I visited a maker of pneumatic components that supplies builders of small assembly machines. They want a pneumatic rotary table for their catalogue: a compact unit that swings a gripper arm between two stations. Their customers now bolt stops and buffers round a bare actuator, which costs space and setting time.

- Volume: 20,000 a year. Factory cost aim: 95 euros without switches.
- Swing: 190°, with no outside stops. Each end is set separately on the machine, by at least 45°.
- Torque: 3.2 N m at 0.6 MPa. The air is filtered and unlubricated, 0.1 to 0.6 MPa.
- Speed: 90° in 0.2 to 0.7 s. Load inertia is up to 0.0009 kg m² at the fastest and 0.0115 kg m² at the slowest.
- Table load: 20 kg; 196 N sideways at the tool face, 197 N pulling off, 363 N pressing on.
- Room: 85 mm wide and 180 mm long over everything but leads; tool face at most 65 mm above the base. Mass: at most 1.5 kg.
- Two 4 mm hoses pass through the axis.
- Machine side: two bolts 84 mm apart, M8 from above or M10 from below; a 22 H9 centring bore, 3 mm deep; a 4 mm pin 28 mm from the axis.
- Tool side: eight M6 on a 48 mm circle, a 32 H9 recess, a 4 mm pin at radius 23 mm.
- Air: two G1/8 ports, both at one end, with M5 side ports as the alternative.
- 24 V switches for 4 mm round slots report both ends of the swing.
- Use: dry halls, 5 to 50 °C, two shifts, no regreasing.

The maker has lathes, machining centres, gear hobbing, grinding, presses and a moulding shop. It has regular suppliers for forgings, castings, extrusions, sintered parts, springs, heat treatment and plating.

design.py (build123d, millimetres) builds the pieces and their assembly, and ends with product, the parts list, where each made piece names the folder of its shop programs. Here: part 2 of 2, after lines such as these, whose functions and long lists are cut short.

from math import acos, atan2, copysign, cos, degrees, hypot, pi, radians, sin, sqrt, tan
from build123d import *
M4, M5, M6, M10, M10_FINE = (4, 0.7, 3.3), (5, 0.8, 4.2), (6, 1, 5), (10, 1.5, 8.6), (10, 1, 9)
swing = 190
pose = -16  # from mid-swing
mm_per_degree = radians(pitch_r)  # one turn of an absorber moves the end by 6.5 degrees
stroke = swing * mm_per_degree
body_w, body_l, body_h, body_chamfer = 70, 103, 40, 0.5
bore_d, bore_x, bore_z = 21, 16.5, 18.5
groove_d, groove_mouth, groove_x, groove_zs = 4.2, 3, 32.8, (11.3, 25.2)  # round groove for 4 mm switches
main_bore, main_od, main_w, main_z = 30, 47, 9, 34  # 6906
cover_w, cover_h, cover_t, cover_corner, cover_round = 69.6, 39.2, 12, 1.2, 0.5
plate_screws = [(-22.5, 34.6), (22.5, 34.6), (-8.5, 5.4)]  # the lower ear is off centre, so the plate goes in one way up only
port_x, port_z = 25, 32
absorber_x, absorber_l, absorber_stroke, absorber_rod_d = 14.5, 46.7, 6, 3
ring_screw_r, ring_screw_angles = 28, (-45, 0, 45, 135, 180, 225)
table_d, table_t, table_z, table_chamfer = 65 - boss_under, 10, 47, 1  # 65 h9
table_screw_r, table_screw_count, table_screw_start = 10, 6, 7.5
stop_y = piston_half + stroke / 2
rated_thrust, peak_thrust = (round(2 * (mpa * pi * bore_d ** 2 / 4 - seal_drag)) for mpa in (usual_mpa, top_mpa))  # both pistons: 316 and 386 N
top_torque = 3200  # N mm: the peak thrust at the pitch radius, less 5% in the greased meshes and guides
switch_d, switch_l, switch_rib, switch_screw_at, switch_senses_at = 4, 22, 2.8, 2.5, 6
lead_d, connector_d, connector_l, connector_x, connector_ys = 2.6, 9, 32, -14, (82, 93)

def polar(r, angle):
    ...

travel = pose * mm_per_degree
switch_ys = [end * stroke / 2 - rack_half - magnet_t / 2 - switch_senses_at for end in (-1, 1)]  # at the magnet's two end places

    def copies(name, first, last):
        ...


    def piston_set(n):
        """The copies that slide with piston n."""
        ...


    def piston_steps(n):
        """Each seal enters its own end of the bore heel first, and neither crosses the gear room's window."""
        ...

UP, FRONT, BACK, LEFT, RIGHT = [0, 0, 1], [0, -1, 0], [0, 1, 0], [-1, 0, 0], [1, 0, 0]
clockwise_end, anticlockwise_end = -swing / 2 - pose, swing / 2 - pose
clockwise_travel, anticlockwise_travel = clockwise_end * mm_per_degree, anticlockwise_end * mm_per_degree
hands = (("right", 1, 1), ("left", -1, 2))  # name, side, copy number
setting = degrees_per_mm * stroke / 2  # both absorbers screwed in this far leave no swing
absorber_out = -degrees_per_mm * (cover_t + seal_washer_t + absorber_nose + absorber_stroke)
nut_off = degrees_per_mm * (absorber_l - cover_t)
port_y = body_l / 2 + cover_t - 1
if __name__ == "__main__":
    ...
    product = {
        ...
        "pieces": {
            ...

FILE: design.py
            "Lead plug": {"bought": "M8 3-pin plug, moulded on the sensor's lead, 60 V 3 A", "material": "PA6", "finish": "black plastic", "grams": 4},
        },
        "bodies": {
            "housing": ["Body-1"],
            "table": ["Table-1", "Pinion-1", "Pinion flange-1", "Parallel key-1", "Parallel pin-1", "Main bearing inner ring-1", "Lower bearing inner ring-1",
                      *copies("Table screw", 1, table_screw_count)],
            "right piston": piston_set(1),
            "left piston": piston_set(2),
            **{f"{hand} {name.lower()}": [f"{name}-{n}"] for hand, _, n in hands for name in ("Absorber case", "Absorber rod", "Lock nut")},
        },
        "joins": [
            ["Lower bearing outer ring-1", "Body-1", "press"],
            ["Pinion flange-1", "Pinion-1", "press"],
            ["Main bearing inner ring-1", "Pinion flange-1", "press"],
            ["Parallel pin-1", "Pinion flange-1", "press"],
            *[[pin, "Body-1", "press"] for pin in copies("Cover pin", 1, 4)],
            *[[f"Push-on ring-{n}", f"Rack piston-{n}", "press"] for n in (1, 2)],  # its sprung teeth bite the stem
            ["Label-1", "Body-1", "glue"],
        ],
        "joints": [
            {"name": "table", "type": "hinge", "on": "housing", "moves": "table", "at": [0, 0, main_z + main_w / 2], "axis": UP,
             "range": [clockwise_end, anticlockwise_end]},
            *[{"name": f"{hand} piston", "type": "slide", "on": "housing", "moves": f"{hand} piston", "at": [side * bore_x, 0, bore_z], "axis": BACK,
               "range": [-stroke / 2 - side * travel, stroke / 2 - side * travel]} for hand, side, _ in hands],
            *[{"name": f"{hand} adjuster", "type": "screw", "on": "housing", "moves": f"{hand} absorber case", "at": [side * absorber_x, stop_y, bore_z],
               "axis": FRONT, "pitch": M10_FINE[1], "range": [absorber_out, setting], "after": {f"{hand} lock nut": setting, "right piston": -travel},
               "comes_out": True, "holds_by": [f"Lock nut-{n}", f"Seal washer-{n}"]} for hand, side, n in hands],
            *[{"name": f"{hand} lock nut", "type": "screw", "on": f"{hand} absorber case", "moves": f"{hand} lock nut", "at": [side * absorber_x, stop_y, bore_z],
               "axis": BACK, "pitch": M10_FINE[1], "range": [0, nut_off], "comes_out": True} for hand, side, _ in hands],
            *[{"name": f"{hand} absorber", "type": "slide", "on": f"{hand} absorber case", "moves": f"{hand} absorber rod", "at": [side * absorber_x, stop_y, bore_z],
               "axis": BACK, "range": [0, absorber_stroke]} for hand, side, _ in hands],
        ],
        "couples": [
            {"follows": "table", "drive": "right piston", "ratio": 1 / mm_per_degree, "between": ["Pinion-1", "Rack piston-1"]},
            {"follows": "left piston", "drive": "table", "ratio": -mm_per_degree, "between": ["Rack piston-2", "Pinion-1"]},
        ],
        "followers": [
            {"joint": "right absorber", "between": ["Absorber rod-1", "Rack piston-1"], "toward": -1},
            {"joint": "left absorber", "between": ["Absorber rod-2", "Rack piston-2"], "toward": -1},
        ],
        "stops": [
            {"joint": "table", "at": anticlockwise_end, "between": ["Rack piston-1", "Absorber case-1"]},
            {"joint": "table", "at": clockwise_end, "between": ["Rack piston-2", "Absorber case-2"]},
        ],
        "drives": [{"joint": "right piston", "by": ["Body-1", "Rack piston-1"], "rated": rated_thrust, "peak": peak_thrust, "speed": 69, "brake": False}],
        "tools": [{"on": "Table-1", "at": [0, 0, table_z + table_t], "payload_kg": 20}],
        "carries": [{"on": ["Table-1"], "newtons": 363}],
        # Air: 0.1 to 0.6 MPa from the machine's 5/2 valve, whose dump valve is the stop circuit.
        #   Port A (+x): a throttle to the right bore's near end; another to the right passage, upper duct and left bore's far end: clockwise.
        #   Port B (-x): a throttle to the left bore's near end; another to the left passage, lower duct and right bore's far end: anticlockwise.
        #   To feed the M5 side ports instead, the user shuts the end ports with G1/8 plugs.
        # 24 V DC, 0.1 A from the machine's controller: each switch has +24 V, 0 V and its PNP output in one lead, to its M8 plug.
        #   Auto switch-1 reports the anticlockwise end, Auto switch-2 the clockwise end.
        "cables": [
            {"d": lead_d, "finish": "light grey plastic", "through": [
                ["housing", [-groove_x, y + switch_l, z], BACK],
                ["housing", [-groove_x, body_l / 2 + cover_t + 2, z], BACK],
                ["housing", [2 - groove_x, plug_y - 8, (z + connector_d) / 3], [0.4, 1, -z / 30]],
                ["housing", [connector_x, plug_y, connector_d / 2], RIGHT]]} for plug_y, y, z in zip(connector_ys, switch_ys, groove_zs)],
        # Greased for life, for unlubricated air, with 5 g of NLGI 2 lithium soap grease: a film on bores, seals, wear rings and
        # gaskets as they go in, and the rest in the teeth of both racks and the pinion.
        "order": [
            {"put": ["Body-1"]},
            {"put": copies("Cover pin", 1, 2), "from": FRONT, "travel": 10},
            {"put": copies("Cover pin", 3, 4), "from": BACK, "travel": 10},
            {"put": ["Lower bearing outer ring-1", "Lower bearing inner ring-1"], "from": UP, "travel": 45},
            *piston_steps(1),
            *piston_steps(2),
            {"group": "pinion", "steps": [
                {"put": ["Pinion-1"]},
                {"put": ["Parallel key-1"], "from": [*polar(1, pose), 0], "travel": 10},
                {"put": ["Pinion flange-1"], "from": UP, "travel": 15},
                {"put": ["Parallel pin-1"], "from": UP, "travel": 10},
                {"put": ["Main bearing inner ring-1", "Main bearing outer ring-1"], "from": UP, "travel": 15}]},
            # Timing: the setting rods hold both pistons 15 deep, their M3 holes outward, and the flange's pin points at the tapped hole
            # on -x. Before the rods come out, each piston must reach 0.5 from its end of the body with the pin 95 degrees from there.
            {"put": ["@pinion"], "from": UP, "travel": 45},
            {"put": ["Bearing retainer-1"], "from": UP, "travel": 10},
            {"put": copies("Retainer screw", 1, len(ring_screw_angles)), "from": UP, "travel": 20},  # crosswise to 0.6 N m, with thread locker
            {"put": ["Table-1"], "from": UP, "travel": 15},
            {"put": copies("Table screw", 1, table_screw_count), "from": UP, "travel": 30},  # 4 N m, with thread locker
            {"group": "blind end", "steps": [
                {"put": ["Blind cover-1"]},
                *[{"put": [copy], "from": BACK, "travel": 10} for copy in ("Plate seal-1", "Inner plate-1")],
                {"put": copies("Plate screw", 1, len(plate_screws)), "from": BACK, "travel": 15},  # 0.35 N m, with thread locker
                {"put": ["Blind gasket-1"], "from": BACK, "travel": 10}]},
            {"put": ["@blind end"], "from": FRONT, "travel": 20},
            {"put": copies("Cover screw", 1, 4), "from": FRONT, "travel": 25},
            {"group": "port end", "steps": [
                {"put": ["Port cover-1"]},
                {"put": ["Port gasket-1"], "from": FRONT, "travel": 10},
                *[{"put": [f"{name}-{n}"], "from": way, "travel": 10} for n, way in ((1, RIGHT), (2, LEFT)) for name in ("Plug gasket", "Side plug")]]},
            {"put": ["@port end"], "from": BACK, "travel": 20},
            {"put": copies("Cover screw", 5, 8), "from": BACK, "travel": 25},
            *[{"put": [f"Absorber case-{n}", f"Absorber rod-{n}"], "from": BACK, "travel": 25} for n in (1, 2)],
            {"put": copies("Seal washer", 1, 2), "from": BACK, "travel": 40},
            {"put": copies("Lock nut", 1, 2), "from": BACK, "travel": 40},  # 3.1 N m against the key, once the ends are set
            {"put": copies("Auto switch", 1, 2), "from": BACK, "travel": 150},
            {"put": copies("Switch screw", 1, 2), "from": LEFT, "travel": 10},
            {"put": copies("Lead plug", 1, 2), "from": LEFT, "travel": 60},  # they come moulded on the switches' leads
            {"put": ["Label-1"], "from": LEFT, "travel": 10},
        ],
        "show": [
            {"move": {"right piston": anticlockwise_travel}, "seconds": 0.8},
            {"move": {"right piston": anticlockwise_travel}, "seconds": 0.4},
            {"move": {"right piston": clockwise_travel}, "seconds": 1.4},
            {"move": {"right piston": clockwise_travel}, "seconds": 0.4},
            {"move": {"right piston": anticlockwise_travel}, "seconds": 1.4},
            {"move": {"right piston": anticlockwise_travel}, "seconds": 0.4},
            {"move": {"right piston": 0}, "seconds": 0.8},
        ],
        "spec": {
            "size": [75.4, 161.7, 57],
            "grams": 1290,
            "volts": 24,
            "mates": [["Port cover-1", "G1/8"], ["Table-1", "PCD 48"], ["Body-1", "M10"]],
            "work": [{"drive": "right piston", "by": "fluid", "out": "table", "travel": swing, "newtons": top_torque, "rated": peak_thrust}],  # at 0.6 MPa
            "loads": [
                {"on": "Table-1", "newtons": 196, "way": RIGHT, "at": [0, 0, table_z + table_t]},
                {"on": "Table-1", "newtons": 197, "way": UP, "at": [0, 0, table_z + table_t]},
                {"joint": "table", "newton_metres": top_torque / 1000},
                {"in": "Body-1", "bar": 6},
            ],
            "flows": [
                {"of": "air", "bar": 6, "in": [side * port_x, port_y, port_z], "out": [end * side * bore_x, end * (body_l / 2 - 3), bore_z + 6], "bore": 1.2}
                for side in (1, -1) for end in (1, -1)],
        },
    }
